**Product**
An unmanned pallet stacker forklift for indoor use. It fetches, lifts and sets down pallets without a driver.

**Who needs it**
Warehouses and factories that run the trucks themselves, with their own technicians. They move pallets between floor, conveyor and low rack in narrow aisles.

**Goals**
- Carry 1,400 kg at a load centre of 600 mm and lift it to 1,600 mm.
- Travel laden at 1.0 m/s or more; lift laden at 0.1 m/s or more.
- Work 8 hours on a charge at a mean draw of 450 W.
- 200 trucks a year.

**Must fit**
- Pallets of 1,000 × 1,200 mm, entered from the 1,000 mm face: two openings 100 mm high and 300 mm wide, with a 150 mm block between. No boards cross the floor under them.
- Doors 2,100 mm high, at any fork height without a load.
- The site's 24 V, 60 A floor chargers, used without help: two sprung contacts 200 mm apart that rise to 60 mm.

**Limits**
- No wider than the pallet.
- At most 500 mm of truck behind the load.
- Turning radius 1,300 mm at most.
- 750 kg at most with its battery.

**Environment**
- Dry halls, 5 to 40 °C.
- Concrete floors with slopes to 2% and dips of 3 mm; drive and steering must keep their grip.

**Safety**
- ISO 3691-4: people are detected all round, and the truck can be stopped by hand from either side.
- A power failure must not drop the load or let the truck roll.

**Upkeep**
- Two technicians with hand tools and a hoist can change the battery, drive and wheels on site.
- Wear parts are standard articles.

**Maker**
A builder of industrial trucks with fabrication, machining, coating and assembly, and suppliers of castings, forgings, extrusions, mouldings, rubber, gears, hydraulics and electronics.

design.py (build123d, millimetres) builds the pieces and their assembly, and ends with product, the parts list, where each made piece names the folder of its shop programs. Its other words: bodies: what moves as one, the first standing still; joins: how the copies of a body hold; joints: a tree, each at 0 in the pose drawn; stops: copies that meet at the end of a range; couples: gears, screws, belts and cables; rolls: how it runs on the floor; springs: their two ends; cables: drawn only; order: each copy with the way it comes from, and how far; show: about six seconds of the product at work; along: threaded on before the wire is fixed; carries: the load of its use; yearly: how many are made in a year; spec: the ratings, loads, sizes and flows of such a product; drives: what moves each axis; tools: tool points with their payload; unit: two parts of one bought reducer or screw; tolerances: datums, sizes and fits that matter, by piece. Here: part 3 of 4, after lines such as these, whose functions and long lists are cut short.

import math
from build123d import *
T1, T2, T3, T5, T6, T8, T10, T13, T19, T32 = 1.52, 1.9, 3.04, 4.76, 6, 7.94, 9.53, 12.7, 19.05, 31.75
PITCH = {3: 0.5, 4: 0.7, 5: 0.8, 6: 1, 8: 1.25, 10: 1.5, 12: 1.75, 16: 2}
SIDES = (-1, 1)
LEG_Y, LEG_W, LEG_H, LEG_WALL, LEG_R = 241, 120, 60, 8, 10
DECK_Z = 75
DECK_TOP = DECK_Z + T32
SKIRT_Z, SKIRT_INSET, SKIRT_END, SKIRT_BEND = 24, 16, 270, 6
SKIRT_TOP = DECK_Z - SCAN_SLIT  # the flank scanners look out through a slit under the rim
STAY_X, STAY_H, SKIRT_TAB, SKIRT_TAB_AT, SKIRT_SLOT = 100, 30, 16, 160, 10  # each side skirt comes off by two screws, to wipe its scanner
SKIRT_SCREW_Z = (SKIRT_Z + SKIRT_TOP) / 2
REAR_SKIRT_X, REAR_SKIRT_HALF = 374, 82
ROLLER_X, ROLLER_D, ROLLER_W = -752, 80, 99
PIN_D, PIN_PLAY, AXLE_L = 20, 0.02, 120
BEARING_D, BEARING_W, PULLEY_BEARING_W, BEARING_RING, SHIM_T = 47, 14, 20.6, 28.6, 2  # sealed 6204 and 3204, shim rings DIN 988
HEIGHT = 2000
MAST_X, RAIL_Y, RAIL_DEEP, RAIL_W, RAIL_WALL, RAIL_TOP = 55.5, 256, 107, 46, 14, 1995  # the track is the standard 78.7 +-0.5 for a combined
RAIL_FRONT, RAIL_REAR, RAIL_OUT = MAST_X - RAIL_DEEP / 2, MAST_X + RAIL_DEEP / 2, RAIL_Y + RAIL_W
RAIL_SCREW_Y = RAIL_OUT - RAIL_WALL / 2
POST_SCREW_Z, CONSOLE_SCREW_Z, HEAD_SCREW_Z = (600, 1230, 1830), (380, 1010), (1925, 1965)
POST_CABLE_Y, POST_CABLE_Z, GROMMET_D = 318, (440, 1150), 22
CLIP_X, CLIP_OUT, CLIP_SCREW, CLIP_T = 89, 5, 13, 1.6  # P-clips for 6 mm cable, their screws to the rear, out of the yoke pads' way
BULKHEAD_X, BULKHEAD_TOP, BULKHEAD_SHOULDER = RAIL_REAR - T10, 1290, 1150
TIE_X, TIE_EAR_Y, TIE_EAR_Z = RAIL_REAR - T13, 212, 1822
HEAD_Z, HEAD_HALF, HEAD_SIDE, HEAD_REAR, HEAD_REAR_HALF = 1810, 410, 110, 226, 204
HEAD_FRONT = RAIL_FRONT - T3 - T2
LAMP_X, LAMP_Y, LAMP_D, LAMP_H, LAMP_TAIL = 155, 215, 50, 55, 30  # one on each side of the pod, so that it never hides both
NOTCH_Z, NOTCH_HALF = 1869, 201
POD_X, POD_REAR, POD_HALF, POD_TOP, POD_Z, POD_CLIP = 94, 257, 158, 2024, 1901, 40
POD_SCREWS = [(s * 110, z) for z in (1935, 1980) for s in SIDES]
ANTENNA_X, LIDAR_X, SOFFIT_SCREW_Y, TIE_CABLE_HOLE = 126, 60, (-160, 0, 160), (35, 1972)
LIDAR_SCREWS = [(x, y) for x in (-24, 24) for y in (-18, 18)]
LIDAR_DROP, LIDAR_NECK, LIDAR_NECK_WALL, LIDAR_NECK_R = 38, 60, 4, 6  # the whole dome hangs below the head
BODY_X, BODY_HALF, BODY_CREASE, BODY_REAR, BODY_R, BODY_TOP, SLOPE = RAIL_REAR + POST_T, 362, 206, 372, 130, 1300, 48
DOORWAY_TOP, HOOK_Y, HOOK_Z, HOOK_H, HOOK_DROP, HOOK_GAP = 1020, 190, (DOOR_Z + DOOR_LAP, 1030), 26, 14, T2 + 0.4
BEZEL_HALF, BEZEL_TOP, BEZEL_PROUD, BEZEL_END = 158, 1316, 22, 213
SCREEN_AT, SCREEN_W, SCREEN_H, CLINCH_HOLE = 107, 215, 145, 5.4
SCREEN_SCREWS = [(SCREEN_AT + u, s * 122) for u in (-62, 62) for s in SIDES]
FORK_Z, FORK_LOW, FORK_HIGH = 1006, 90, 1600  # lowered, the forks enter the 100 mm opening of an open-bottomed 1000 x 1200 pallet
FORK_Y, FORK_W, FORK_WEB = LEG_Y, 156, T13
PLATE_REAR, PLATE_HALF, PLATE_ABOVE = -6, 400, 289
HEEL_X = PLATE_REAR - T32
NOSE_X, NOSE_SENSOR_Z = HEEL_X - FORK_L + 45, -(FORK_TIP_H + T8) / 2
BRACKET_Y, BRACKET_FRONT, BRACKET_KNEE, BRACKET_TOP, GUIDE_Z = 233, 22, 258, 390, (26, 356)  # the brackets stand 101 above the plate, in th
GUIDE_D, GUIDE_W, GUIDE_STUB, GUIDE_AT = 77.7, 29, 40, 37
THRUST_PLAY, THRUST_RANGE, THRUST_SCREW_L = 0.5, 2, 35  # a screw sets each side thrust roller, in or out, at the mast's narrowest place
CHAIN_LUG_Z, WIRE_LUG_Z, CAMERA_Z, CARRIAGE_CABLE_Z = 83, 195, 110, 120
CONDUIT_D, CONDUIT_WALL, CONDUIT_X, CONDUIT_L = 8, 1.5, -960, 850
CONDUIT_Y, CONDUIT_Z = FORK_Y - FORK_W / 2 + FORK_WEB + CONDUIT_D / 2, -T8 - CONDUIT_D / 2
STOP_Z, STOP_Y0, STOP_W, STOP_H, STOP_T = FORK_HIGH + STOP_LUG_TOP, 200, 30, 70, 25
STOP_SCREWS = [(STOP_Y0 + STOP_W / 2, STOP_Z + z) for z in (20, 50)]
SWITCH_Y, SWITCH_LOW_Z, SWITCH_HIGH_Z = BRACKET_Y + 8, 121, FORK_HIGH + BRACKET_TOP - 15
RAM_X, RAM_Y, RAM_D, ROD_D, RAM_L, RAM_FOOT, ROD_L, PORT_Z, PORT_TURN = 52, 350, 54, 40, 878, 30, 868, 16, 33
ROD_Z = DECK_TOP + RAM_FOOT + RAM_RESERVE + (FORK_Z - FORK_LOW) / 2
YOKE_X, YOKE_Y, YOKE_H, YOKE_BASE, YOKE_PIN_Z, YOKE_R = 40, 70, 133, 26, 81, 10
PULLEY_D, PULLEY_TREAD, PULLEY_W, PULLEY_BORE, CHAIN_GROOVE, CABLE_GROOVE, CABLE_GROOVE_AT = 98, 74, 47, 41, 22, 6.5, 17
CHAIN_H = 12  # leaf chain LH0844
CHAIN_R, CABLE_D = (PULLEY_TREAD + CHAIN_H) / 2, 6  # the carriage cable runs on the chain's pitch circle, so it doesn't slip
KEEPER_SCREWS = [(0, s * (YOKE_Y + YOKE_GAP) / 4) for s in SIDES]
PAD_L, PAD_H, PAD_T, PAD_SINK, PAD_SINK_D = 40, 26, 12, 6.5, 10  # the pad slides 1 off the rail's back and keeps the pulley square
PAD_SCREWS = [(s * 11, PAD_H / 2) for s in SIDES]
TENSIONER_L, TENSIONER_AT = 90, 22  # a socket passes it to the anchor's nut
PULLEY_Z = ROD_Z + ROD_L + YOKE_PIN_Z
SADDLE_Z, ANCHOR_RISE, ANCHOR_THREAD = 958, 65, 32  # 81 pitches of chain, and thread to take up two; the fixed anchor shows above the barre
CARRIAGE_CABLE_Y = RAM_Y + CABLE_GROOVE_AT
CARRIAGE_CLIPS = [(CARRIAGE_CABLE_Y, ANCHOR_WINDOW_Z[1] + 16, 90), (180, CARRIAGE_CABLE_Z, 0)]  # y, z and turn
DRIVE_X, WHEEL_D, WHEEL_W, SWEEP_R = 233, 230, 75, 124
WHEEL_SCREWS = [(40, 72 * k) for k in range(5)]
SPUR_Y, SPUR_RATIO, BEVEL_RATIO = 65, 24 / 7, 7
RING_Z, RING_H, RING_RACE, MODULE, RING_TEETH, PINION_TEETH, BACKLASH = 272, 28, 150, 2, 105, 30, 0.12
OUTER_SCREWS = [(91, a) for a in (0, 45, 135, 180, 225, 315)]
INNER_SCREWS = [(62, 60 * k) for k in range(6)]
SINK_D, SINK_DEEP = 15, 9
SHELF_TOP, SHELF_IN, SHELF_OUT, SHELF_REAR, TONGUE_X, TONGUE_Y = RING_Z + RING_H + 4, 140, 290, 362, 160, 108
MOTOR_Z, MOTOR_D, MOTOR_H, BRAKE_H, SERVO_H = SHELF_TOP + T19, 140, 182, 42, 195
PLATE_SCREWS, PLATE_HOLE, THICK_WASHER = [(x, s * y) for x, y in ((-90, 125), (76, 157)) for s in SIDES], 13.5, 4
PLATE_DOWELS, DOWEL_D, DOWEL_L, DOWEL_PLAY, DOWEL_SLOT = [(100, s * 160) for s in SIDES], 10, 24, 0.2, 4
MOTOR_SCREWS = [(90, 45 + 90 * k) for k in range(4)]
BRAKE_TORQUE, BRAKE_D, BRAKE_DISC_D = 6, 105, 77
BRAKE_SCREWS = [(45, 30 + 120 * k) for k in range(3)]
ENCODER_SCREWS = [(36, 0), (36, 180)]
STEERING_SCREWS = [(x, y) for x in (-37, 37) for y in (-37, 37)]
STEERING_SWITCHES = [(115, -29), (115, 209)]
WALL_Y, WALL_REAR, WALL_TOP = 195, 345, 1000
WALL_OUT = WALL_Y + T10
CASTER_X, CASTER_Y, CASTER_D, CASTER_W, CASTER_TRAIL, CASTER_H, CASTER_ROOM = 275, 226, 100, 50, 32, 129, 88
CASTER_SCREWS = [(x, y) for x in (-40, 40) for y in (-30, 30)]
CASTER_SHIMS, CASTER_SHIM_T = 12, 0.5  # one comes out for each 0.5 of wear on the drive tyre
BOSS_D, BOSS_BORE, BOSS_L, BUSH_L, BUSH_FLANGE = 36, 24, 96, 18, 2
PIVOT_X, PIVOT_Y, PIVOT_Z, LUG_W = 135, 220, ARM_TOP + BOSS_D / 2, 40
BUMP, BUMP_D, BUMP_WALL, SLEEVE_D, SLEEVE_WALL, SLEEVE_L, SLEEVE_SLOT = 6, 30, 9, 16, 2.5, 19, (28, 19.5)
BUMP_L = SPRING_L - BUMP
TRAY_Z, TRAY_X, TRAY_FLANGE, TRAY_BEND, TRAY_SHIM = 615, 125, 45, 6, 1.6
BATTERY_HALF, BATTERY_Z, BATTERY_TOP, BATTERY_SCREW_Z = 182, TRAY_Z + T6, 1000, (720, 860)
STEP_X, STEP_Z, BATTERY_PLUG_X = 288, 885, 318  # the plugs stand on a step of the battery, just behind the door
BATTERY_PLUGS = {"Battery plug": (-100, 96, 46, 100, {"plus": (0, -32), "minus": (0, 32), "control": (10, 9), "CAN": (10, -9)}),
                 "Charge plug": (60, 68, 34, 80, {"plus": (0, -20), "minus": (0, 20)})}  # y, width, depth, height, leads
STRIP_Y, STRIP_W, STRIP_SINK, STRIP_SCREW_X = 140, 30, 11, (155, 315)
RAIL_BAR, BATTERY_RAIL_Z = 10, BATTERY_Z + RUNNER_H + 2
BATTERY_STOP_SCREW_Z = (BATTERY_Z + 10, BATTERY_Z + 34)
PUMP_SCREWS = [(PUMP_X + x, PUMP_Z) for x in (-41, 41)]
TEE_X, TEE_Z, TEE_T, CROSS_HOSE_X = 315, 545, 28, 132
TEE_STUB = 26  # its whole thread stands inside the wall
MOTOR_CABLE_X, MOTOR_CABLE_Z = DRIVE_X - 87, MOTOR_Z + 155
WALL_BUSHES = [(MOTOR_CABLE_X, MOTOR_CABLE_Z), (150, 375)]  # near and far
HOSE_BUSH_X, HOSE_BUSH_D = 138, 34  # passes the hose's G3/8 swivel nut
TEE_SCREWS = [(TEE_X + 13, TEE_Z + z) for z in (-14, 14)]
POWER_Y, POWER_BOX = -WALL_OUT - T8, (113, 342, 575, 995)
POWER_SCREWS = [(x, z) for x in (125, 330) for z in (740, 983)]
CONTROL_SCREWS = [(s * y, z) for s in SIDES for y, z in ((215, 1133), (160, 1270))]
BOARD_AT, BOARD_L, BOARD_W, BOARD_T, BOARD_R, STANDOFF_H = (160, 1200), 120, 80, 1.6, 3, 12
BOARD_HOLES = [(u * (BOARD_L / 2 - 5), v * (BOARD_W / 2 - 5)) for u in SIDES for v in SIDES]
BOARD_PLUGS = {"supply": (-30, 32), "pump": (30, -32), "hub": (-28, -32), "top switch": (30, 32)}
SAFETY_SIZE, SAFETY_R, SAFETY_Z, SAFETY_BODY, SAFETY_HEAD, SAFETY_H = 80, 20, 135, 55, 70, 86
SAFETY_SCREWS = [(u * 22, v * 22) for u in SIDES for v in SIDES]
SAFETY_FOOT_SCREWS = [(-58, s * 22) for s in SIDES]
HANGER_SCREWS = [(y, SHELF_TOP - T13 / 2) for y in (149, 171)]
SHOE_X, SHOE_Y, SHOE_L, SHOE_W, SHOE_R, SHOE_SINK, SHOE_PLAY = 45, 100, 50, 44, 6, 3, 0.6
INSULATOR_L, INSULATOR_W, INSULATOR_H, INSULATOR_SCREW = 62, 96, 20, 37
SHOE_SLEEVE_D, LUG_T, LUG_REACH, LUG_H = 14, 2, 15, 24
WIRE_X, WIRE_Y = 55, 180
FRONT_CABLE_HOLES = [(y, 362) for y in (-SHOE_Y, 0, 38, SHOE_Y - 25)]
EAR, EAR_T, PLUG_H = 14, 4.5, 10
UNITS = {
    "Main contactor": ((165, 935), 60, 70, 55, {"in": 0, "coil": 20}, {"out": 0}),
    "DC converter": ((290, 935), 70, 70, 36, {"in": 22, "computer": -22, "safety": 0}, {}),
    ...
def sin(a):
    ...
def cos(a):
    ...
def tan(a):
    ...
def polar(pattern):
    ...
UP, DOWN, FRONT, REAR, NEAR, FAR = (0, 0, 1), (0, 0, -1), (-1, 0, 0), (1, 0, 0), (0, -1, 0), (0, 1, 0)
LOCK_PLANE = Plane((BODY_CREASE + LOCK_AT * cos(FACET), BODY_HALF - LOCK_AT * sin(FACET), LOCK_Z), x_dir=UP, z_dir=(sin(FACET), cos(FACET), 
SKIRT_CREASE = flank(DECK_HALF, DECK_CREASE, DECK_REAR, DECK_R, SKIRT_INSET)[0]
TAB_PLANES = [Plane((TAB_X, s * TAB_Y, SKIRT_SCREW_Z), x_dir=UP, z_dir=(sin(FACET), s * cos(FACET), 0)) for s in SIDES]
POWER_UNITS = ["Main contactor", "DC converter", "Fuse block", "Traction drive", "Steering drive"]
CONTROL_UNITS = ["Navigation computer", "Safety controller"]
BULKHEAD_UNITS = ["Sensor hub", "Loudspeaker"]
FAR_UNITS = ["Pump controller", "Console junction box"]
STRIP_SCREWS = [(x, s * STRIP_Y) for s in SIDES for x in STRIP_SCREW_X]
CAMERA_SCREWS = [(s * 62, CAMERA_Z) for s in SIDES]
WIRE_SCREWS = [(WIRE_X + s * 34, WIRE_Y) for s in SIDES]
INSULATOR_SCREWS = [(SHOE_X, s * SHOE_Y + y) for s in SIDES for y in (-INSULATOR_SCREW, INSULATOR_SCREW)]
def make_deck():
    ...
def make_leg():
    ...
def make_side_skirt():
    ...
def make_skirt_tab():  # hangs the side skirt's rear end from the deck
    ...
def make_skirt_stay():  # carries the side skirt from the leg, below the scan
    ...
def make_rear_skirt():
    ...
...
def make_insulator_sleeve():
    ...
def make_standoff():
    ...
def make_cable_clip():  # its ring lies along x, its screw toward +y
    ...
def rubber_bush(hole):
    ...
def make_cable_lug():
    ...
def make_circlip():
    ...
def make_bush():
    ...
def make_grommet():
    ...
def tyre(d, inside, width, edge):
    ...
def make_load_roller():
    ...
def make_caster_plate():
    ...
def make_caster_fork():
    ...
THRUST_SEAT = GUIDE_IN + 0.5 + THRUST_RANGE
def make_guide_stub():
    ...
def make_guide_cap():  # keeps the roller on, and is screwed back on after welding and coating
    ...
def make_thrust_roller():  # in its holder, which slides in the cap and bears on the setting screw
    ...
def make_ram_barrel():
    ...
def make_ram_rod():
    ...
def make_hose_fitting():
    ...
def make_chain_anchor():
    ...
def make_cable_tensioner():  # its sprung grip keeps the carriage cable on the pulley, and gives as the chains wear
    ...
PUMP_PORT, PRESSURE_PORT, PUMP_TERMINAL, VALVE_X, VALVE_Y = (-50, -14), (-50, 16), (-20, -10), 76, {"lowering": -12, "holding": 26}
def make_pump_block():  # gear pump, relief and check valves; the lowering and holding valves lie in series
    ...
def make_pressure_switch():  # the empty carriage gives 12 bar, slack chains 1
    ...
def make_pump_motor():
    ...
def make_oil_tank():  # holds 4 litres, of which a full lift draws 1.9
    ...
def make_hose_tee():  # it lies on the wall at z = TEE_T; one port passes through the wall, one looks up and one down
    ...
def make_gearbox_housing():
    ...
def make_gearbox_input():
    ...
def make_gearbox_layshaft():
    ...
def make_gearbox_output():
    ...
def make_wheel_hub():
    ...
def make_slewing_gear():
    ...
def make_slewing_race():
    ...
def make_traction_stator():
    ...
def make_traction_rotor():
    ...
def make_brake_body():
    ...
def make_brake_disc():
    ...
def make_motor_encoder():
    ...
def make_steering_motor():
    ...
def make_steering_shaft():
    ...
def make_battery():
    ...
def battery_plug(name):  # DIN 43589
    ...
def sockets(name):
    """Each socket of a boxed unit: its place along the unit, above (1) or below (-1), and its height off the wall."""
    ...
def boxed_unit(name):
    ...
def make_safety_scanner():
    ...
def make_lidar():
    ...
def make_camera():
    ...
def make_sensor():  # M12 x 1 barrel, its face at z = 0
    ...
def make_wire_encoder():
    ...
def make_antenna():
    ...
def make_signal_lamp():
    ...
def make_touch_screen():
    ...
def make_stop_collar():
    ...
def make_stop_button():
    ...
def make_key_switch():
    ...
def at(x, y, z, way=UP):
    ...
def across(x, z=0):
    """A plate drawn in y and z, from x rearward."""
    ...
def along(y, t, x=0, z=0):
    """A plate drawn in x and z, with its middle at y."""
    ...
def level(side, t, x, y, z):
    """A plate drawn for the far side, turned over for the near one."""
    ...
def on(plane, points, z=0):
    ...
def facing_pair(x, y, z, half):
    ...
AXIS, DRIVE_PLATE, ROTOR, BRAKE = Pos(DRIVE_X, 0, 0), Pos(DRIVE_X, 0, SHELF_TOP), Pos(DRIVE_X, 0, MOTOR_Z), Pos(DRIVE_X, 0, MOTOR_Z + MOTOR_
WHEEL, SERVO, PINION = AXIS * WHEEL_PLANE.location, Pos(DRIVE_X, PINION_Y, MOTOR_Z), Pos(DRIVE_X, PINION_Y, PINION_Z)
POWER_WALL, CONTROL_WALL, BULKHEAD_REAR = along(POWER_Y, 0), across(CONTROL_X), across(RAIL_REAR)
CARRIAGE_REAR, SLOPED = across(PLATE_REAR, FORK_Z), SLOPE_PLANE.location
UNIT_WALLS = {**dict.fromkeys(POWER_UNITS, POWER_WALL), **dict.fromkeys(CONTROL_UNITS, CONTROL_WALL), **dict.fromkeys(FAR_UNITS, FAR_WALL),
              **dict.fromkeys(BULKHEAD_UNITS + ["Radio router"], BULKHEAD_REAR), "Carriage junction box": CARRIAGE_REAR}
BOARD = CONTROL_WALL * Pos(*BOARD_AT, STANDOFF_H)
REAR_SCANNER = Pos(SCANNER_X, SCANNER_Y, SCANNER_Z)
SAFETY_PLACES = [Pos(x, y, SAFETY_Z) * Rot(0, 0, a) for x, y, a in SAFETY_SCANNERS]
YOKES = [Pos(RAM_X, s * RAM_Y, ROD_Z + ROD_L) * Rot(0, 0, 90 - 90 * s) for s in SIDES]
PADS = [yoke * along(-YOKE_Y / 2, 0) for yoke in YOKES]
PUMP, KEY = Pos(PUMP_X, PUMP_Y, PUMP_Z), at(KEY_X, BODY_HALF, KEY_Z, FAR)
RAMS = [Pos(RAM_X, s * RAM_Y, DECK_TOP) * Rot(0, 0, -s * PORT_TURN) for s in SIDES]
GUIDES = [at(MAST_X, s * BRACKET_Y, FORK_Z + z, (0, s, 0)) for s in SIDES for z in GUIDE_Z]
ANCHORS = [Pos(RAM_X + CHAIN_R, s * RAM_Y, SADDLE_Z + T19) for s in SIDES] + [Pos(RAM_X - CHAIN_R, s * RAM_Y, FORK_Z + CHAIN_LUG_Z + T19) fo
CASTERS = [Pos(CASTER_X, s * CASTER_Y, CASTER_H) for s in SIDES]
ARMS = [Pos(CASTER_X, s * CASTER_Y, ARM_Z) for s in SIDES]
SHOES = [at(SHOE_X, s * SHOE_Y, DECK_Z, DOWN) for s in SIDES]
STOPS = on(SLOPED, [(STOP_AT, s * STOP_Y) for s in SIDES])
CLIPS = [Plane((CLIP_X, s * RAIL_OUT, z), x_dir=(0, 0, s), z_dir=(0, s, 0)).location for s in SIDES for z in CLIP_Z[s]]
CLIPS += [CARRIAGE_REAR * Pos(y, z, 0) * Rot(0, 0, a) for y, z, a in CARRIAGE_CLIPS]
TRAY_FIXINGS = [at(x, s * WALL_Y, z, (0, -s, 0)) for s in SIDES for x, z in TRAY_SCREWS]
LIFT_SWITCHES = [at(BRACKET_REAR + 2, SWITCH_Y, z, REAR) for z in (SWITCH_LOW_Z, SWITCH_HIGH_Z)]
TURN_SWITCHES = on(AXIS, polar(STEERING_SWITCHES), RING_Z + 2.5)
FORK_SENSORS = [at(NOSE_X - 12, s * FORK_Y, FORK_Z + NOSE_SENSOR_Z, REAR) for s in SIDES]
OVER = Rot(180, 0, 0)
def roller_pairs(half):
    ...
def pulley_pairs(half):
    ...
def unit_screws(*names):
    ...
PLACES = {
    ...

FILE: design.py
    "Side skirt": [level(s, SKIRT_TOP - SKIRT_Z, 0, 0, SKIRT_Z) for s in SIDES],
    "Skirt stay": [Pos(0, 0, SKIRT_SCREW_Z) * Rot(90 - 90 * s, 0, 0) * across(STAY_X - T13 / 2) for s in SIDES],
    "Skirt tab": [plane.offset(-T5 - T8).location for plane in TAB_PLANES],
    "Skirt screw, thread lock": [at(STAY_X, s * SKIRT_CREASE[1], SKIRT_SCREW_Z, (0, s, 0)) for s in SIDES] + [plane.location for plane in TAB_PLANES],
    "Rear skirt": [across(REAR_SKIRT_X)],
    "Near rail": [Pos(MAST_X, -RAIL_OUT, 0)],
    "Far rail": [Pos(MAST_X, RAIL_OUT, 0)],
    "Bulkhead": [across(BULKHEAD_X)],
    "Top tie": [across(TIE_X)],
    "Shelf": [level(s, T13, 0, 0, SHELF_TOP - T13) for s in SIDES],
    "Near wall": [along(-WALL_Y - T10 / 2, T10)],
    "Far wall": [along(WALL_Y + T10 / 2, T10)],
    "Battery rail": [Pos(0, s * (WALL_Y - RAIL_BAR / 2), BATTERY_RAIL_Z + RAIL_BAR / 2) for s in SIDES],
    "Pivot lug": [along(s * PIVOT_Y + k * (AXLE_L - T10) / 2, T10, PIVOT_X, PIVOT_Z) for s in SIDES for k in SIDES],
    "Pinion guard": [Pos(DRIVE_X, 0, 0)],
    "Ram saddle": [level(s, T19, RAM_X, RAM_Y, SADDLE_Z) for s in SIDES],
    "Lift stop": [Pos(0, s * STOP_SCREWS[0][0], 0) * across(TIE_X - STOP_T) for s in SIDES],
    "Lift stop screw, thread lock": [at(TIE_X - STOP_T, s * y, z, FRONT) for s in SIDES for y, z in STOP_SCREWS],

    "Load roller": [at(ROLLER_X, s * LEG_Y, ROLLER_D / 2, FAR) for s in SIDES],
    "Roller bearing outer ring": roller_pairs(ROLLER_W / 2 - BEARING_W),
    "Roller bearing inner ring": roller_pairs(ROLLER_W / 2 - BEARING_W),
    "Roller spacer": roller_pairs(BEARING_W - ROLLER_W / 2)[1::2],
    "Roller shim": roller_pairs(ROLLER_W / 2),
    "Axle": [at(x, s * y, z, FAR) for x, y, z in ((ROLLER_X, LEG_Y, ROLLER_D / 2), (PIVOT_X, PIVOT_Y, PIVOT_Z)) for s in SIDES],
    "Axle set screw, thread lock": [at(ROLLER_X - (PIN_D - PIN_PLAY) / 2 - 12, s * LEG_Y + k * (LEG_W - LEG_WALL) / 2, ROLLER_D / 2, FRONT) for s in SIDES for k in SIDES],
    "Pivot set screw, thread lock": [at(PIVOT_X + (PIN_D - PIN_PLAY) / 2 + 12, s * PIVOT_Y + k * (AXLE_L - T10) / 2, PIVOT_Z, REAR) for s in SIDES for k in SIDES],

    "Caster arm": ARMS,
    "Arm boss": [at(PIVOT_X, s * PIVOT_Y, PIVOT_Z, FAR) for s in SIDES],
    "Arm bush": [p for s in SIDES for p in facing_pair(PIVOT_X, s * PIVOT_Y, PIVOT_Z, BOSS_L / 2)],
    "Caster shim": [c * Pos(0, 0, k * CASTER_SHIM_T) for c in CASTERS for k in range(CASTER_SHIMS)],
    "Caster plate": CASTERS,
    "Caster fork": CASTERS,
    "Caster wheel": [at(CASTER_X + CASTER_TRAIL, s * CASTER_Y, CASTER_D / 2, FAR) for s in SIDES],
    "Caster screw": [p for c in ARMS for p in on(c, CASTER_SCREWS, T19)],
    "Caster nut": [p * OVER for c in CASTERS for p in on(c, CASTER_SCREWS, -8)],
    **dict.fromkeys(("Caster spring", "Bump tube"), [c * Pos(0, 0, T19) for c in ARMS]),
    "Spring sleeve": [c * Pos(0, 0, T19 + BUMP_L) for c in ARMS],
    "Rebound washer": [c * Pos(0, 0, T19 + BUMP_L + SLEEVE_L) for c in ARMS],
    "Spring screw, thread lock": [c * Pos(0, 0, T19 + BUMP_L + SLEEVE_L + THICK_WASHER) for c in ARMS],

    "Gearbox housing": [AXIS],
    "Gearbox input": [AXIS],
    "Gearbox layshaft": [AXIS * Pos(0, SPUR_Y, 0)],
    **dict.fromkeys(("Gearbox output", "Drive wheel hub", "Drive wheel tyre"), [WHEEL]),
    "Wheel screw, thread lock": [p * OVER for p in on(WHEEL, polar(WHEEL_SCREWS))],
    "Slewing ring gear": [AXIS * Pos(0, 0, RING_Z) * Rot(0, 0, -90)],
    "Slewing ring race": [AXIS * Pos(0, 0, RING_Z)],
    "Ring screw, thread lock": on(AXIS, polar(OUTER_SCREWS), RING_Z + RING_H - SINK_DEEP),
    "Drive plate": [DRIVE_PLATE],

    "Drive plate dowel": on(DRIVE_PLATE, PLATE_DOWELS, -T13),
    "Race screw, thread lock": on(DRIVE_PLATE, polar(INNER_SCREWS), T19 - SINK_DEEP),
    "Drive plate washer": on(DRIVE_PLATE, PLATE_SCREWS, T19),
    "Drive plate screw, thread lock": on(DRIVE_PLATE, PLATE_SCREWS, T19 + THICK_WASHER),
    "Traction motor stator": [ROTOR],
    "Traction motor rotor": [ROTOR],
    "Motor screw, thread lock": on(ROTOR, polar(MOTOR_SCREWS), 12),
    "Brake body": [BRAKE],
    "Brake disc": [BRAKE * Pos(0, 0, 4.1)],
    "Brake screw, thread lock": on(BRAKE, polar(BRAKE_SCREWS), BRAKE_H),
    "Motor encoder": [BRAKE * Pos(0, 0, BRAKE_H)],
    "Encoder screw": on(BRAKE, polar(ENCODER_SCREWS), BRAKE_H + 3),
    "Steering motor": [SERVO],
    **dict.fromkeys(("Steering motor shaft", "Steering pinion"), [PINION]),
    "Pinion washer": [PINION * OVER],
    "Pinion screw, thread lock": [PINION * OVER * Pos(0, 0, 2)],
    "Steering motor screw, thread lock": on(SERVO, STEERING_SCREWS, 8),
    "Steering limit switch": TURN_SWITCHES,

    "Carriage plate": [across(HEEL_X, FORK_Z)],
    "Roller bracket": [along(s * (BRACKET_Y + T19 / 2), T19, 0, FORK_Z) for s in SIDES],
    "Stop lug": [along(s * (BRACKET_Y - T19 / 2), T19, 0, FORK_Z) for s in SIDES],
    "Chain lug": [p * Pos(0, 0, -T19) for p in ANCHORS[2:]],
    "Wire lug": [Pos(WIRE_X, WIRE_Y, FORK_Z + WIRE_LUG_Z)],
    "Fork top": [Pos(HEEL_X, s * FORK_Y, FORK_Z - T8) for s in SIDES],
    "Fork web": [along(s * FORK_Y + k * (FORK_W - FORK_WEB) / 2, FORK_WEB, HEEL_X, FORK_Z) for s in SIDES for k in SIDES],
    "Fork nose": [Pos(0, s * FORK_Y, 0) * across(NOSE_X, FORK_Z) for s in SIDES],
    "Fork conduit": [at(CONDUIT_X, s * CONDUIT_Y, FORK_Z + CONDUIT_Z, REAR) for s in SIDES],
    **dict.fromkeys(("Guide roller stub", "Guide roller cap", "Thrust roller"), GUIDES),
    "Thrust screw": [g * Pos(0, 0, THRUST_SEAT - THRUST_SCREW_L) * OVER for g in GUIDES],
    "Thrust lock nut": [g * OVER for g in GUIDES],
    "Guide roller": [g * Pos(0, 0, GUIDE_AT) for g in GUIDES],
    "Fork tip sensor": FORK_SENSORS,
    "Pallet camera": [CARRIAGE_REAR * Pos(0, CAMERA_Z, 0)],
    "Carriage unit screw": on(CARRIAGE_REAR, CAMERA_SCREWS, EAR_T) + unit_screws("Carriage junction box"),

    "Ram barrel": RAMS,
    "Ram rod": [Pos(RAM_X, s * RAM_Y, ROD_Z) for s in SIDES],
    "Ram screw, thread lock": [at(RAM_X, s * RAM_Y, DECK_Z, DOWN) for s in SIDES],
    "Hose fitting": [ram * at(RAM_D / 2, 0, PORT_Z, REAR) for ram in RAMS],
    "Pulley yoke": YOKES,
    "Chain keeper": [yoke * Pos(0, 0, YOKE_H) for yoke in YOKES],
    "Keeper screw, thread lock": [p for yoke in YOKES for p in on(yoke, KEEPER_SCREWS, YOKE_H + T5)],
    "Yoke pad": PADS,
    "Pad screw, thread lock": [p for pad in PADS for p in on(pad, PAD_SCREWS, PAD_T - PAD_SINK)],
    "Chain pulley": [at(RAM_X, s * RAM_Y, PULLEY_Z, FAR) for s in SIDES],
    "Pulley bearing outer ring": pulley_pairs(PULLEY_W / 2 - PULLEY_BEARING_W),
    "Pulley bearing inner ring": pulley_pairs(PULLEY_W / 2 - PULLEY_BEARING_W),
    "Pulley spacer": pulley_pairs(PULLEY_BEARING_W - PULLEY_W / 2)[1::2],
    "Pulley shim": pulley_pairs(PULLEY_W / 2),
    "Pulley pin": [at(RAM_X, s * (RAM_Y + YOKE_Y / 2), PULLEY_Z, (0, -s, 0)) for s in SIDES],
    "Circlip": [at(RAM_X, s * (RAM_Y - YOKE_Y / 2 - 0.25), PULLEY_Z, (0, -s, 0)) for s in SIDES],
    "Chain anchor": ANCHORS,
    "Anchor lock nut": ANCHORS,
    "Anchor nut": [p * Pos(0, 0, -T19) * OVER for p in ANCHORS],
    "Cable tensioner": [at(RAM_X + CHAIN_R, RAM_Y + TENSIONER_AT, SADDLE_Z, DOWN)],
    **dict.fromkeys(("Pump block", "Pump motor", "Oil tank"), [PUMP]),
    "Pressure switch": [PUMP * at(55, *PRESSURE_PORT, REAR)],
    "Pump screw, thread lock": on(along(WALL_Y, 0), PUMP_SCREWS),
    "Hose tee": [Pos(TEE_X, WALL_OUT + TEE_T, TEE_Z) * Plane.XZ.location],
    "Tee screw": [at(x, WALL_OUT + TEE_T, z, FAR) for x, z in TEE_SCREWS],

    "Battery tray": [Pos(0, 0, TRAY_Z)],
    "Tray shim": TRAY_FIXINGS,
    "Tray washer": [p * Pos(0, 0, TRAY_SHIM + T5) for p in TRAY_FIXINGS],
    "Tray screw, thread lock": [p * Pos(0, 0, 2 * TRAY_SHIM + T5) for p in TRAY_FIXINGS],
    "Slide strip": [Pos(0, s * STRIP_Y, TRAY_Z) for s in SIDES],
    "Strip screw, thread lock": on(Pos(), STRIP_SCREWS, BATTERY_Z - (STRIP_SINK - 2.24 * 4) / 2),
    "Battery": [Pos(0, 0, BATTERY_Z)],
    **{name: [Pos(BATTERY_PLUG_X, y, STEP_Z)] for name, (y, *_) in BATTERY_PLUGS.items()},
    "Battery stop": [Pos(0, 0, sum(BATTERY_STOP_SCREW_Z) / 2) * Rot(90 - 90 * s, 0, 0) * across(WALL_REAR) for s in SIDES],
    "Battery stop screw": [at(WALL_REAR + T5, s * (WALL_Y + T10 / 2), z, REAR) for s in SIDES for z in BATTERY_STOP_SCREW_Z],
    "Battery screw, thread lock": [at(WALL_REAR + 3, s * (WALL_Y + T10 / 2), z, REAR) for s in SIDES for z in BATTERY_SCREW_Z],
    "Power plate": [along(-WALL_OUT, 0)],
    "Control plate": [BULKHEAD_REAR],
    "Power plate screw": on(POWER_WALL, POWER_SCREWS),
    "Control plate screw": on(CONTROL_WALL, CONTROL_SCREWS),
    **{name: on(wall, [UNITS[name][0]]) for name, wall in UNIT_WALLS.items()},
    "Power unit screw": unit_screws(*POWER_UNITS),
    "Far unit screw": unit_screws(*FAR_UNITS),
    "Body unit screw": unit_screws(*CONTROL_UNITS, *BULKHEAD_UNITS, "Radio router"),
    "Standoff": on(BOARD, BOARD_HOLES, -STANDOFF_H),
    "IO board": [BOARD],
    "Board screw": on(BOARD, BOARD_HOLES, BOARD_T),
    "Scanner bracket": SAFETY_PLACES,
    "Safety scanner": [*SAFETY_PLACES, REAR_SCANNER],
    "Scanner bracket screw": [p for place in SAFETY_PLACES for p in on(place, SAFETY_FOOT_SCREWS, DECK_TOP + T3 - SAFETY_Z)],
    "Safety scanner screw": [p for place in SAFETY_PLACES for p in on(place, SAFETY_SCREWS, T3)] + on(REAR_SCANNER, SAFETY_SCREWS, T5),
    "Scanner hanger": [REAR_SCANNER],
    "Hanger screw, thread lock": on(across(SHELF_REAR), HANGER_SCREWS, T5),
    "Lift limit switch": LIFT_SWITCHES,
    "Sensor nut": [at(RAIL_REAR, SWITCH_Y, z, REAR) for z in (SWITCH_LOW_Z, SWITCH_HIGH_Z)] + on(ROTOR, polar(STEERING_SWITCHES)) + [p * Pos(0, 0, 12) * OVER for p in FORK_SENSORS],
    "Height encoder": [Pos(WIRE_X, WIRE_Y, DECK_TOP)],
    "Height encoder screw": on(Pos(0, 0, DECK_TOP), WIRE_SCREWS, EAR_T),
    "Shoe insulator": SHOES,
    "Charging shoe": [p * Pos(0, 0, INSULATOR_H - SHOE_SINK) for p in SHOES],
    "Shoe screw": [p * Pos(0, 0, INSULATOR_H - SHOE_SINK + T8 - 0.04) for p in SHOES],
    "Shoe sleeve": SHOES,
    "Shoe lug": [p * OVER for p in SHOES],
    "Shoe nut": [p * OVER * Pos(0, 0, LUG_T) for p in SHOES],
    "Insulator sleeve": [at(x, y, DECK_Z, DOWN) for x, y in INSULATOR_SCREWS],
    "Insulator screw": [at(x, y, DECK_Z - INSULATOR_H + SINK_DEEP - 1, DOWN) for x, y in INSULATOR_SCREWS],
    "Cable clip": CLIPS,
    "Clip screw, thread lock": [p * Pos(0, CLIP_SCREW, CLIP_T) for p in CLIPS],
    "Cable bush": [at(BULKHEAD_X, y, z, FRONT) for y, z in FRONT_CABLE_HOLES] + [at(TIE_X, *TIE_CABLE_HOLE, FRONT)]
    + [at(x, s * WALL_OUT, z, (0, s, 0)) for s, (x, z) in zip(SIDES, WALL_BUSHES)],
    "Hose bush": [at(HOSE_BUSH_X, -WALL_OUT, TEE_Z, NEAR)],

    **dict.fromkeys(("Near post cover", "Far post cover", "Head top", "Head wall", "Soffit", "Pod", "Console wall", "Door sill", "Console top", "Bezel", "Door"), [Pos()]),
    "Grommet": [at(RAIL_REAR, s * POST_CABLE_Y, z, REAR) for s in SIDES for z in POST_CABLE_Z] + [Pos(LIDAR_X, 0, NOTCH_Z)],
    "Post cover screw, thread lock": [at(BODY_X, s * RAIL_SCREW_Y, z, REAR) for s in SIDES for z in POST_SCREW_Z],
    "Head pad": [Pos(0, s * RAIL_SCREW_Y, 0) * across(RAIL_FRONT - T3) for s in SIDES],
    "Head screw, thread lock": [at(HEAD_FRONT, s * RAIL_SCREW_Y, z, FRONT) for s in SIDES for z in HEAD_SCREW_Z],
    "Antenna": [Pos(ANTENNA_X, 0, HEIGHT)],
    "Antenna nut": [at(ANTENNA_X, 0, HEIGHT - T2, DOWN)],
    "Signal lamp": [Pos(LAMP_X, s * LAMP_Y, HEIGHT) for s in SIDES],
    "Lamp nut": [at(LAMP_X, s * LAMP_Y, HEIGHT - T2, DOWN) for s in SIDES],
    "Pod cap": [across(POD_X)],
    "Pod insert": [at(HEAD_REAR, y, z, FRONT) for y, z in POD_SCREWS],
    "Pod screw": [at(HEAD_REAR - T2, y, z, FRONT) for y, z in POD_SCREWS],
    **dict.fromkeys(("Lidar neck", "Navigation lidar"), [Pos(LIDAR_X, 0, NOTCH_Z - LIDAR_DROP)]),
    "Lidar screw, thread lock": on(Pos(LIDAR_X, 0, NOTCH_Z), LIDAR_SCREWS, T2),
    "Soffit screw, thread lock": [at(TIE_X + T13 / 2, y, NOTCH_Z, DOWN) for y in SOFFIT_SCREW_Y],
    "Bezel cheek": [along(s * (BEZEL_HALF - T2 / 2), T2) for s in SIDES],
    "Screen nut": on(SLOPED, SCREEN_SCREWS),
    "Touch screen": on(SLOPED, [(SCREEN_AT, 0)]),
    "Screen screw, thread lock": [p * OVER for p in on(SLOPED, SCREEN_SCREWS, -T2 - 2)],
    "Stop collar": STOPS,
    "Emergency stop button": STOPS,
    "Stop nut": [p * Pos(0, 0, -T2) * OVER for p in STOPS],
    "Key switch": [KEY],
    "Key switch nut": [KEY * Pos(0, 0, -T2) * OVER],
    "Console screw, thread lock": [at(BODY_X + T2, s * RAIL_SCREW_Y, z, REAR) for s in SIDES for z in CONSOLE_SCREW_Z],
    "Door hook": [along(s * HOOK_Y, T5, BODY_REAR, z) for z in HOOK_Z for s in SIDES],
    "Door nut": [LOCK_PLANE.location * Pos(0, 0, -T2) * OVER],
    "Door screw, thread lock": [LOCK_PLANE.location * Pos(0, 0, T1)],
}


def placed(name, piece):
    return [place * piece for place in PLACES[name]]


if __name__ == "__main__":
    assembly = Compound(children=[
        *placed("Deck", make_deck()),  # Deck
        *placed("Leg", make_leg()),  # Leg
        *placed("Side skirt", make_side_skirt()),  # Side skirt
        *placed("Skirt stay", make_skirt_stay()),  # Skirt stay
        *placed("Skirt tab", make_skirt_tab()),  # Skirt tab
        *placed("Skirt screw, thread lock", button_screw(6, 12)),  # Skirt screw, thread lock
        *placed("Rear skirt", make_rear_skirt()),  # Rear skirt
        *placed("Near rail", make_near_rail()),  # Near rail
        *placed("Far rail", make_far_rail()),  # Far rail
        *placed("Bulkhead", make_bulkhead()),  # Bulkhead
        *placed("Top tie", make_top_tie()),  # Top tie
        *placed("Shelf", make_shelf()),  # Shelf
        *placed("Near wall", make_near_wall()),  # Near wall
        *placed("Far wall", make_far_wall()),  # Far wall
        *placed("Battery rail", make_battery_rail()),  # Battery rail
        *placed("Pivot lug", make_pivot_lug()),  # Pivot lug
        *placed("Pinion guard", make_pinion_guard()),  # Pinion guard
        *placed("Ram saddle", make_ram_saddle()),  # Ram saddle
        *placed("Lift stop", make_lift_stop()),  # Lift stop
        *placed("Lift stop screw, thread lock", cap_screw(8, 35)),  # Lift stop screw, thread lock
        *placed("Load roller", make_load_roller()),  # Load roller
        *placed("Roller bearing outer ring", tube(BEARING_D, BEARING_RING + 0.5, BEARING_W)),  # Roller bearing outer ring
        *placed("Roller bearing inner ring", tube(BEARING_RING, PIN_D, BEARING_W)),  # Roller bearing inner ring
        *placed("Roller spacer", make_roller_spacer()),  # Roller spacer
        *placed("Roller shim", tube(28, PIN_D + 0.1, SHIM_T)),  # Roller shim
        *placed("Axle", make_axle()),  # Axle
        *placed("Axle set screw, thread lock", set_screw(5, 12)),  # Axle set screw, thread lock
        *placed("Pivot set screw, thread lock", set_screw(5, 12)),  # Pivot set screw, thread lock
        *placed("Caster arm", make_caster_arm()),  # Caster arm
        *placed("Arm boss", make_arm_boss()),  # Arm boss
        *placed("Arm bush", make_bush()),  # Arm bush
        *placed("Caster shim", make_caster_shim()),  # Caster shim
        *placed("Caster plate", make_caster_plate()),  # Caster plate
        *placed("Caster fork", make_caster_fork()),  # Caster fork
        *placed("Caster wheel", tyre(CASTER_D, 15.05, CASTER_W, 4)),  # Caster wheel
        *placed("Caster screw", cap_screw(8, 45)),  # Caster screw
        *placed("Caster nut", nut(8, 13, 9.2)),  # Caster nut
        *placed("Caster spring", make_caster_spring()),  # Caster spring
        *placed("Bump tube", make_bump_tube()),  # Bump tube
        *placed("Spring sleeve", make_spring_sleeve()),  # Spring sleeve
        *placed("Rebound washer", tube(25, 10.5, THICK_WASHER)),  # Rebound washer
        *placed("Spring screw, thread lock", cap_screw(10, 170)),  # Spring screw, thread lock
        *placed("Gearbox housing", make_gearbox_housing()),  # Gearbox housing
        *placed("Gearbox input", make_gearbox_input()),  # Gearbox input
        *placed("Gearbox layshaft", make_gearbox_layshaft()),  # Gearbox layshaft
        *placed("Gearbox output", make_gearbox_output()),  # Gearbox output
        *placed("Drive wheel hub", make_wheel_hub()),  # Drive wheel hub
        *placed("Drive wheel tyre", tyre(WHEEL_D, WHEEL_D - 40, WHEEL_W, 6)),  # Drive wheel tyre
        *placed("Wheel screw, thread lock", cap_screw(10, 25)),  # Wheel screw, thread lock
        *placed("Slewing ring gear", make_slewing_gear()),  # Slewing ring gear
        *placed("Slewing ring race", make_slewing_race()),  # Slewing ring race
        *placed("Ring screw, thread lock", cap_screw(8, 30)),  # Ring screw, thread lock
        *placed("Drive plate", make_drive_plate()),  # Drive plate
        *placed("Drive plate dowel", make_dowel()),  # Drive plate dowel
        *placed("Race screw, thread lock", cap_screw(8, 25)),  # Race screw, thread lock
        *placed("Drive plate washer", tube(25, 10.5, THICK_WASHER)),  # Drive plate washer
        *placed("Drive plate screw, thread lock", cap_screw(10, 35)),  # Drive plate screw, thread lock
        *placed("Traction motor stator", make_traction_stator()),  # Traction motor stator
        *placed("Traction motor rotor", make_traction_rotor()),  # Traction motor rotor
        *placed("Motor screw, thread lock", cap_screw(8, 25)),  # Motor screw, thread lock
        *placed("Brake body", make_brake_body()),  # Brake body
        *placed("Brake disc", make_brake_disc()),  # Brake disc
        *placed("Brake screw, thread lock", cap_screw(5, 50)),  # Brake screw, thread lock
        *placed("Motor encoder", make_motor_encoder()),  # Motor encoder
        *placed("Encoder screw", cap_screw(4, 10)),  # Encoder screw
        *placed("Steering motor", make_steering_motor()),  # Steering motor
        *placed("Steering motor shaft", make_steering_shaft()),  # Steering motor shaft
        *placed("Steering pinion", make_steering_pinion()),  # Steering pinion
        *placed("Pinion washer", tube(22, 6.6, 2)),  # Pinion washer
        *placed("Pinion screw, thread lock", cap_screw(6, 16)),  # Pinion screw, thread lock
        *placed("Steering motor screw, thread lock", cap_screw(6, 20)),  # Steering motor screw, thread lock
        *placed("Steering limit switch", make_sensor()),  # Steering limit switch
        *placed("Carriage plate", make_carriage_plate()),  # Carriage plate
        *placed("Roller bracket", make_roller_bracket()),  # Roller bracket
        *placed("Stop lug", make_stop_lug()),  # Stop lug
        *placed("Chain lug", make_chain_lug()),  # Chain lug
        *placed("Wire lug", make_wire_lug()),  # Wire lug
        *placed("Fork top", make_fork_top()),  # Fork top
        *placed("Fork web", make_fork_web()),  # Fork web
        *placed("Fork nose", make_fork_nose()),  # Fork nose
        *placed("Fork conduit", make_fork_conduit()),  # Fork conduit
        *placed("Guide roller stub", make_guide_stub()),  # Guide roller stub
        *placed("Guide roller", tyre(GUIDE_D, 50.05, GUIDE_W, 2)),  # Guide roller
        *placed("Guide roller cap", make_guide_cap()),  # Guide roller cap
        *placed("Thrust roller", make_thrust_roller()),  # Thrust roller
        *placed("Thrust screw", set_screw(10, THRUST_SCREW_L)),  # Thrust screw
        *placed("Thrust lock nut", nut(10, 16, 5)),  # Thrust lock nut
        *placed("Fork tip sensor", make_sensor()),  # Fork tip sensor
        *placed("Pallet camera", make_camera()),  # Pallet camera
        *placed("Carriage junction box", boxed_unit("Carriage junction box")),  # Carriage junction box
        *placed("Carriage unit screw", cap_screw(5, 12)),  # Carriage unit screw
        *placed("Ram barrel", make_ram_barrel()),  # Ram barrel
        *placed("Ram rod", make_ram_rod()),  # Ram rod
        *placed("Ram screw, thread lock", sunk_screw(10, 50)),  # Ram screw, thread lock
        *placed("Hose fitting", make_hose_fitting()),  # Hose fitting
        *placed("Pulley yoke", make_pulley_yoke()),  # Pulley yoke
        *placed("Chain keeper", make_chain_keeper()),  # Chain keeper
        *placed("Keeper screw, thread lock", cap_screw(5, 12)),  # Keeper screw, thread lock
        *placed("Yoke pad", make_yoke_pad()),  # Yoke pad
        *placed("Pad screw, thread lock", cap_screw(5, 12)),  # Pad screw, thread lock
        *placed("Chain pulley", make_pulley()),  # Chain pulley
        *placed("Pulley bearing outer ring", tube(BEARING_D, BEARING_RING + 0.1, PULLEY_BEARING_W)),  # Pulley bearing outer ring
        *placed("Pulley bearing inner ring", tube(BEARING_RING, PIN_D, PULLEY_BEARING_W)),  # Pulley bearing inner ring
        *placed("Pulley spacer", make_pulley_spacer()),  # Pulley spacer
        *placed("Pulley shim", tube(28, PIN_D + 0.1, SHIM_T)),  # Pulley shim
        *placed("Pulley pin", make_pulley_pin()),  # Pulley pin
        *placed("Circlip", make_circlip()),  # Circlip
        *placed("Chain anchor", make_chain_anchor()),  # Chain anchor
        *placed("Anchor lock nut", nut(12, 18, 6)),  # Anchor lock nut
        *placed("Anchor nut", nut(12, 18, 14.4)),  # Anchor nut
        *placed("Cable tensioner", make_cable_tensioner()),  # Cable tensioner
        *placed("Pump block", make_pump_block()),  # Pump block
        *placed("Pump motor", make_pump_motor()),  # Pump motor
        *placed("Oil tank", make_oil_tank()),  # Oil tank
        *placed("Pressure switch", make_pressure_switch()),  # Pressure switch
        *placed("Pump screw, thread lock", cap_screw(10, 25)),  # Pump screw, thread lock
        *placed("Hose tee", make_hose_tee()),  # Hose tee
        *placed("Tee screw", cap_screw(5, 35)),  # Tee screw
        *placed("Battery tray", make_battery_tray()),  # Battery tray
        *placed("Tray shim", tube(12, 6.4, TRAY_SHIM)),  # Tray shim
        *placed("Tray washer", tube(12, 6.4, TRAY_SHIM)),  # Tray washer
        *placed("Tray screw, thread lock", cap_screw(6, 16)),  # Tray screw, thread lock
        *placed("Slide strip", make_slide_strip()),  # Slide strip
        *placed("Strip screw, thread lock", sunk_screw(4, 10)),  # Strip screw, thread lock
        *placed("Battery", make_battery()),  # Battery
        *placed("Battery screw, thread lock", cap_screw(5, 12)),  # Battery screw, thread lock
        *placed("Battery plug", battery_plug("Battery plug")),  # Battery plug
        *placed("Charge plug", battery_plug("Charge plug")),  # Charge plug
        *placed("Battery stop", make_battery_stop()),  # Battery stop
        *placed("Battery stop screw", cap_screw(5, 12)),  # Battery stop screw
        *placed("Power plate", make_power_plate()),  # Power plate
        *placed("Control plate", make_control_plate()),  # Control plate
        *placed("Power plate screw", cap_screw(5, 16)),  # Power plate screw
        *placed("Control plate screw", cap_screw(5, 16)),  # Control plate screw
        *placed("Main contactor", boxed_unit("Main contactor")),  # Main contactor
        *placed("DC converter", boxed_unit("DC converter")),  # DC converter
        *placed("Fuse block", boxed_unit("Fuse block")),  # Fuse block
        *placed("Traction drive", boxed_unit("Traction drive")),  # Traction drive
        *placed("Steering drive", boxed_unit("Steering drive")),  # Steering drive
        *placed("Pump controller", boxed_unit("Pump controller")),  # Pump controller
        *placed("Console junction box", boxed_unit("Console junction box")),  # Console junction box
        *placed("Navigation computer", boxed_unit("Navigation computer")),  # Navigation computer
        *placed("Safety controller", boxed_unit("Safety controller")),  # Safety controller
        *placed("Sensor hub", boxed_unit("Sensor hub")),  # Sensor hub
        *placed("Loudspeaker", boxed_unit("Loudspeaker")),  # Loudspeaker
        *placed("Radio router", boxed_unit("Radio router")),  # Radio router
        *placed("Power unit screw", cap_screw(5, 12)),  # Power unit screw
        *placed("Far unit screw", cap_screw(5, 12)),  # Far unit screw
        *placed("Body unit screw", cap_screw(5, 12)),  # Body unit screw
        *placed("Standoff", make_standoff()),  # Standoff
        *placed("IO board", make_io_board()),  # IO board
        *placed("Board screw", cap_screw(3, 8)),  # Board screw
        *placed("Safety scanner", make_safety_scanner()),  # Safety scanner
        *placed("Scanner bracket", make_scanner_bracket()),  # Scanner bracket
        *placed("Scanner bracket screw", cap_screw(5, 10)),  # Scanner bracket screw
        *placed("Safety scanner screw", cap_screw(5, 12)),  # Safety scanner screw
        *placed("Scanner hanger", make_scanner_hanger()),  # Scanner hanger
        *placed("Hanger screw, thread lock", button_screw(5, 12)),  # Hanger screw, thread lock
        *placed("Lift limit switch", make_sensor()),  # Lift limit switch
        *placed("Sensor nut", nut(12, 18, 6)),  # Sensor nut
        *placed("Height encoder", make_wire_encoder()),  # Height encoder
        *placed("Height encoder screw", cap_screw(5, 12)),  # Height encoder screw
        *placed("Shoe insulator", make_shoe_insulator()),  # Shoe insulator
        *placed("Charging shoe", make_charging_shoe()),  # Charging shoe
        *placed("Shoe screw", sunk_screw(8, 40)),  # Shoe screw
        *placed("Shoe sleeve", make_shoe_sleeve()),  # Shoe sleeve
        *placed("Shoe lug", make_cable_lug()),  # Shoe lug
        *placed("Shoe nut", nut(8, 13, 9.2)),  # Shoe nut
        *placed("Insulator sleeve", make_insulator_sleeve()),  # Insulator sleeve
        *placed("Insulator screw", cap_screw(6, 20)),  # Insulator screw
        *placed("Cable clip", make_cable_clip()),  # Cable clip
        *placed("Clip screw, thread lock", button_screw(5, 8)),  # Clip screw, thread lock
        *placed("Cable bush", rubber_bush(GROMMET_D)),  # Cable bush
        *placed("Hose bush", rubber_bush(HOSE_BUSH_D)),  # Hose bush
        *placed("Near post cover", make_near_post_cover()),  # Near post cover
        *placed("Far post cover", make_far_post_cover()),  # Far post cover
        *placed("Grommet", make_grommet()),  # Grommet
        *placed("Post cover screw, thread lock", button_screw(6, 12)),  # Post cover screw, thread lock
        *placed("Head top", make_head_top()),  # Head top
        *placed("Head wall", make_head_wall()),  # Head wall
        *placed("Head pad", make_head_pad()),  # Head pad
        *placed("Head screw, thread lock", button_screw(6, 12)),  # Head screw, thread lock
        *placed("Antenna", make_antenna()),  # Antenna
        *placed("Antenna nut", nut(12, 18, 6)),  # Antenna nut
        *placed("Signal lamp", make_signal_lamp()),  # Signal lamp
        *placed("Lamp nut", nut(22, 27, 6)),  # Lamp nut
        *placed("Pod", make_pod()),  # Pod
        *placed("Pod cap", make_pod_cap()),  # Pod cap
        *placed("Pod insert", make_insert()),  # Pod insert
        *placed("Pod screw", button_screw(4, 8)),  # Pod screw
        *placed("Soffit", make_soffit()),  # Soffit
        *placed("Lidar neck", make_lidar_neck()),  # Lidar neck
        *placed("Navigation lidar", make_lidar()),  # Navigation lidar
        *placed("Lidar screw, thread lock", cap_screw(3, 45)),  # Lidar screw, thread lock
        *placed("Soffit screw, thread lock", button_screw(6, 12)),  # Soffit screw, thread lock
        *placed("Console wall", make_console_wall()),  # Console wall
        *placed("Door sill", make_door_sill()),  # Door sill
        *placed("Console top", make_console_top()),  # Console top
        *placed("Bezel", make_bezel()),  # Bezel
        *placed("Bezel cheek", make_bezel_cheek()),  # Bezel cheek

        *placed("Screen nut", make_clinch_nut()),  # Screen nut
        *placed("Touch screen", make_touch_screen()),  # Touch screen
        *placed("Screen screw, thread lock", button_screw(4, 8)),  # Screen screw, thread lock
        *placed("Stop collar", make_stop_collar()),  # Stop collar
        *placed("Emergency stop button", make_stop_button()),  # Emergency stop button
        *placed("Stop nut", nut(22, 27, 6)),  # Stop nut
        *placed("Key switch", make_key_switch()),  # Key switch
        *placed("Key switch nut", nut(22, 27, 6)),  # Key switch nut
        *placed("Console screw, thread lock", button_screw(6, 12)),  # Console screw, thread lock
        *placed("Door", make_door()),  # Door
        *placed("Door hook", make_door_hook()),  # Door hook
        *placed("Door nut", make_clinch_nut()),  # Door nut
        *placed("Door screw, thread lock", button_screw(4, 8)),  # Door screw, thread lock
    ])


# ---------------------------------------------------------------- The product

S235, S355, DC01, C45, ALUMINIUM, ACETAL = "mild steel S235", "structural steel S355", "steel DC01", "steel C45", "aluminium 5052-H32", "acetal (POM)"
BLACK, BLUE, ORANGE = "#262522 paint", "#2b8cf5 paint", "#ee7a1c plastic"
CASTER = "swivel caster 100 x 50, polyurethane on iron, 400 kg"
GEARBOX = "spur and bevel wheel gearbox 24:1, oil-filled, with shaft seal"
DRIVE_WHEEL = "drive wheel 230 x 75, polyurethane on iron"
SLEWING_RING = "sealed four-point slewing bearing, 105 teeth of module 2"
TRACTION_MOTOR = "permanent-magnet traction motor 24 V 1500 W, 3000 rpm, 4.8 N m"
SPRING_BRAKE = f"spring-applied brake 24 V, {BRAKE_TORQUE} N m"
STEERING_MOTOR = "servo motor 24 V 400 W, 3000 rpm, with two-channel absolute encoder and planetary gearbox 35:1"
GUIDE_ROLLER = "sealed combined mast roller bearing 77.7 x 29, with weld-in stub and screw-set side roller"
RAM = "hydraulic lift cylinder, single acting, bore 44, rod 40, stroke 760, 160 bar"
PULLEY_BEARING = "double-row ball bearing 3204-2RS, sealed and greased for life"
POWER_PACK = "hydraulic power pack 24 V 2200 W, 9 l/min, 4 l tank, with relief, check, holding and proportional lowering valves"
PROXIMITY = "inductive proximity switch M12, flush, range 4 mm, 24 V"
NEAR_FAR = (("near", 0), ("far", 1))
LIFT_RANGE = (FORK_LOW - FORK_Z, FORK_HIGH - FORK_Z)
PAYLOAD, LOAD_CENTRE = 1400, 600
ARM_RANGE = (-2.25, 0)
ON_MAST, ON_CARRIAGE = slice(-len(CARRIAGE_CLIPS)), slice(-len(CARRIAGE_CLIPS), None)


def made(folder, material, finish):
    return {"folder": folder, "material": material, "finish": finish}


def bought(name, finish, material, grams, *tapping):
    return {"bought": name, "finish": finish, "material": material, "grams": grams, **({"threads": sum(tapping, [])} if tapping else {})}


def threads(d, points, start, end, male=False, pitch=None):
    return [{"male": male, "d": d, "pitch": pitch or PITCH[d], "from": [x, y, start], "to": [x, y, end]} for x, y in points]


def every(*names):
    return [f"{name}-{k + 1}" for name in names for k in range(len(PLACES[name]))]


def side(k, *names):
    """The near (0) or far (1) half of the copies."""
    return [copy for name in names for copy in every(name)[k * len(PLACES[name]) // 2:(k + 1) * len(PLACES[name]) // 2]]


def joined(how, copies, others):
    """Each copy to its share of the others."""
    many = max(len(copies), len(others))
    return [[copies[k * len(copies) // many], others[k * len(others) // many], how] for k in range(many)]


def welded(*pairs):
    return [join for a, b in pairs for join in joined("weld", every(a), every(b))]


def spot(name, k=0, point=(0, 0, 0)):
    return tuple((PLACES[name][k] * Pos(point)).position)


def hinge(name, on_body, where, axis, **more):
    return {"name": name, "type": "hinge", "on": on_body, "moves": name, "at": where, "axis": axis, **more}


def put(copies, way=None, travel=None):
    return {"put": copies, **({"from": way, "travel": travel} if way else {})}


def fit(name, travel, which=slice(None)):
    """Screws, nuts and rings go in along their own axes; those that lie alike, in one step."""
    ways = {}
    for copy, place in list(zip(every(name), PLACES[name]))[which]:
        ways.setdefault(tuple(round(v, 4) + 0 for v in Plane(place).z_dir), []).append(copy)
    return [put(copies, way, travel) for way, copies in ways.items()]


def group(name, steps, way=None, travel=None, path=None):
    return [{"group": name, "steps": steps}, {"put": ["@" + name], "path": path} if path else put(["@" + name], way, travel)]


def socket(name, label):
    """The mouth of a boxed unit's socket."""
    u, way, out = sockets(name)[label]
    return spot(name, 0, (u, way * (UNITS[name][2] / 2 + PLUG_H), out))


def lead(name, label):
    *_, high, leads = BATTERY_PLUGS[name]
    return spot(name, 0, (*leads[label], high + PLUG_H))


def plug(name, aside=0):
    u, v = BOARD_PLUGS[name]
    return spot("IO board", 0, (u + aside, v, BOARD_T + 10))


def cable(d, finish, *corners, body="frame"):
    """A cable through corners, each rounded to three diameters and a little more. None in a corner keeps that coordinate."""
    points = [Vector(corners[0])]
    for corner in corners[1:]:
        points.append(Vector([old if new is None else new for old, new in zip(points[-1], corner)]))
    ways = [(b - a).normalized() for a, b in zip(points, points[1:])]
    through = [(points[0], ways[0])]
    for point, a, b in zip(points[1:], ways, ways[1:]):
        reach = 3.1 * d * tan(a.get_angle(b) / 2)
        through += [(point - a * reach, a), (point + b * reach, b)]
    through.append((points[-1], ways[-1]))
    through = [(p, way) for k, (p, way) in enumerate(through) if k == 0 or (p - through[k - 1][0]).dot(way) > 1]
    return {"d": d, "finish": finish, "through": [[body, tuple(p), tuple(way)] for p, way in through]}


def over_pulley(ram, y, r):
    """Up at the rear, over the pulley and down in front."""
    return [[ram, (RAM_X + r * cos(a), y, PULLEY_Z + r * sin(a)), (-sin(a), 0, cos(a))] for a in (0, 90, 180)]


def link(d, finish, first, last, z, body="frame"):
    """From one upright socket to another, by way of height z."""
    return cable(d, finish, first, (None, None, z), (*last[:2], z), last, body=body)


def climb(last):
    """Up in front of the battery to a socket on the control plate."""
    return (None, None, 1020), (*last[:2], last[2] - 22), last


_ = None
RED, DARK, GREY, GREEN, YELLOW = "red rubber", "black rubber", "grey plastic", "green plastic", "yellow plastic"
COMPUTER, SAFETY, JUNCTION = "Navigation computer", "Safety controller", "Console junction box"
LANE_X = RAIL_REAR + 8
CLIP_Y = RAIL_OUT + CLIP_OUT
FAR_BUSH_X, FAR_BUSH_Z = WALL_BUSHES[1]


def ram_hose(k, *rest):
    """Up beside the shelf, then inward below the console's lower tab, so that the console comes off over it."""
    return cable(12, DARK, spot("Hose fitting", k, (0, 0, 20)), spot("Hose fitting", k, (0, 0, 58)), (_, _, 322), *rest)


def past_junction_box(label):
    """Down outside the console's junction box to the pump controller."""
    x, y, z = socket("Pump controller", label)
    return (x, y + 21, _), (_, _, z + 50), (_, y, z + 16), (x, y, z)


def past_fuses(finish, first, last, z):
    """From a drive, up outside the fuse block."""
    return cable(5, finish, first, (_, _, 730), (_, POWER_Y - 52, 770), (_, _, z), (_, last[1], _), (last[0], _, _), last)


def from_above(d, finish, first, last, z):
    """Up behind the control plate's units, and down into a socket on top."""
    return cable(d, finish, first, (_, _, z), (196, last[1], _), (_, _, 1285), (last[0], _, _), last)


def carriage_cable():
    fixed = cable(CABLE_D, GREY, socket("Sensor hub", "carriage"), (_, _, FAR_BUSH_Z - 4), (FAR_BUSH_X - 2, 172, _), (_, 228, _), (_, 275, POST_CABLE_Z[0]), (_, POST_CABLE_Y, _),
                  (CLIP_X, _, _), (_, CLIP_Y, 520), (_, _, 600), (_, 378, 665), (_, 322, 730), (RAM_X + CHAIN_R, RAM_Y + TENSIONER_AT, 800), (_, _, SADDLE_Z + 30))
    last = socket("Carriage junction box", "hub")
    moving = cable(CABLE_D, GREY, (RAM_X - CHAIN_R, CARRIAGE_CABLE_Y, FORK_Z + 232), (_, _, FORK_Z + 224), (PLATE_REAR + CLIP_OUT, _, FORK_Z + 190), (_, _, FORK_Z + CARRIAGE_CABLE_Z),
                   (PLATE_REAR - 10, 327, _), (_, 245, _), (PLATE_REAR + CLIP_OUT, 205, _), (_, 140, _), (last[0], 60, last[2] + 20), (_, last[1], _), last, body="carriage")
    return {**fixed, "through": fixed["through"] + over_pulley("far ram", CARRIAGE_CABLE_Y, CHAIN_R) + moving["through"]}


def fork_cable(name, k):
    s, last = SIDES[k], socket("Carriage junction box", name)
    return cable(4, GREY, spot("Fork tip sensor", k, (0, 0, 66)), (NOSE_X + 70, _, _), (CONDUIT_X - 30, s * CONDUIT_Y, FORK_Z + CONDUIT_Z), (PLATE_REAR + 12, _, _),
                 (_, _, FORK_Z + 45), (*last[:2], _), last, body="carriage")


# Supply rails
# - Pulling the battery plug, just behind the door, makes the whole truck dead.
# - 24 V power: battery (180 Ah, fused at 300 A) > plug > main contactor > fuse block, in 35 mm2.
#     175 A fuse > pump controller, 35 mm2 > pump motor (2 x 16 mm2, 13 s a lift); 100 A > traction drive, 16 mm2; 30 A > steering drive, 2 x 4 mm2.
#     Traction drive > motor (3 x 10 mm2), encoder. Steering drive > servo motor, absolute encoder.
#     The pump controller sets the speed of lifting by the motor and of lowering by the proportional valve; its pressure switch ends lowering when the chains go slack.
# - 24 V control: battery's 10 A outlet > plug > key switch > DC converter (8 A) > navigation computer and safety controller.
#     Key switch, screen and both emergency stops (two channels each) plug into the console's junction box, in the doorway.
#     The safety controller reads the stops, the key's reset, the scanners, and speed, steering angle and fork height, by which it picks the scanners' fields.
#     A stop is of category 1. It cuts the IO board's supply at once, which halts the lift. The traction drive ramps down at 1.7 m/s2 (laden, its peak torque gives 1.4)
#     while the steering holds its angle. At standstill, or if the speed leaves the ramp, the controller cuts both drives' torque, the brake's coil (1 A)
#     and the main contactor, whose mirror contact is read back. The fields cover a stop by the brake alone: 1.2 m from 1.2 m/s laden.
#     Speed is held to 0.3 m/s with the forks above 500, and to 0.08 g in curves. The lift runs only while the fields within 1 m of the body's flanks and rear are clear.
#     IO board > the pump's line contactor and the holding valve, in series with the lowering valve; forks that move unbidden count as a stop.
#     The board reads the top switch and, through the sensor hub, the bottom switch, both steering switches, and the fork tip sensors on the carriage cable.
#     The hub takes supply and CAN on to the camera.
#     Computer > CAN to both drives, the pump controller and the battery; Ethernet and power to screen, router and lidar; loudspeaker.
#     The router's two 24 V outputs feed the flashing lamps as long as the truck is switched on.
# - Charge: two shoes > charge plug > the battery's switched charge inlet, 29 V 60 A, in 16 mm2.
CABLES = [
    *[{"d": CHAIN_H, "finish": "blackened steel", "through": [["frame", spot("Chain anchor", k, (0, 0, ANCHOR_RISE)), UP], *over_pulley(f"{name} ram", SIDES[k] * RAM_Y, CHAIN_R),
                                                               ["carriage", spot("Chain anchor", k + 2, (0, 0, ANCHOR_RISE)), DOWN]]} for name, k in NEAR_FAR],
    # Hoses: the pump to the tee's top port, the far ram to its bottom port, the near ram to the port through the wall
    cable(12, DARK, spot("Pump block", 0, (75, *PUMP_PORT)), (TEE_X - 4, _, _), (_, _, 660), (_, WALL_OUT + TEE_T / 2, 620), spot("Hose tee", 0, (-4, 37, TEE_T / 2))),
    ram_hose(1, (200, WALL_OUT + TEE_T / 2, 375), (TEE_X - 4, _, 420), spot("Hose tee", 0, (-4, -37, TEE_T / 2))),
    ram_hose(0, (CROSS_HOSE_X, -WALL_OUT - 48, 362), (_, _, TEE_Z), (_, 95, _), (TEE_X, _, _), spot("Hose tee", 0, (0, 0, TEE_T + TEE_STUB))),
    # Power
    link(12, RED, lead("Battery plug", "plus"), socket("Main contactor", "in"), 1040),
    cable(12, RED, socket("Main contactor", "out"), socket("Fuse block", "plus")),
    link(12, DARK, lead("Battery plug", "minus"), socket("Fuse block", "minus"), 1060),
    *[cable(12, finish, socket("Fuse block", f"pump {label}"), (_, _, z), (_, past_junction_box(label)[0][1], _), *past_junction_box(label)) for label, finish, z in (("plus", RED, 1060), ("minus", DARK, 1080))],
    cable(16, "orange rubber", spot("Pump motor", 0, (*PUMP_TERMINAL, 240)), (_, _, 1036), *past_junction_box("motor")),
    cable(9, RED, socket("Fuse block", "traction plus"), socket("Traction drive", "plus")),
    cable(9, DARK, socket("Fuse block", "traction minus"), socket("Traction drive", "minus")),
    cable(8, DARK, socket("Fuse block", "steering"), socket("Steering drive", "supply")),
    cable(14, "orange rubber", socket("Traction drive", "motor"), (_, _, MOTOR_CABLE_Z), (MOTOR_CABLE_X, -35 - PLUG_H, _)),
    cable(5, GREEN, socket("Traction drive", "encoder"), (_, _, MOTOR_Z + MOTOR_H + BRAKE_H + 12), spot("Motor encoder", 0, (-18, -34, 12))),
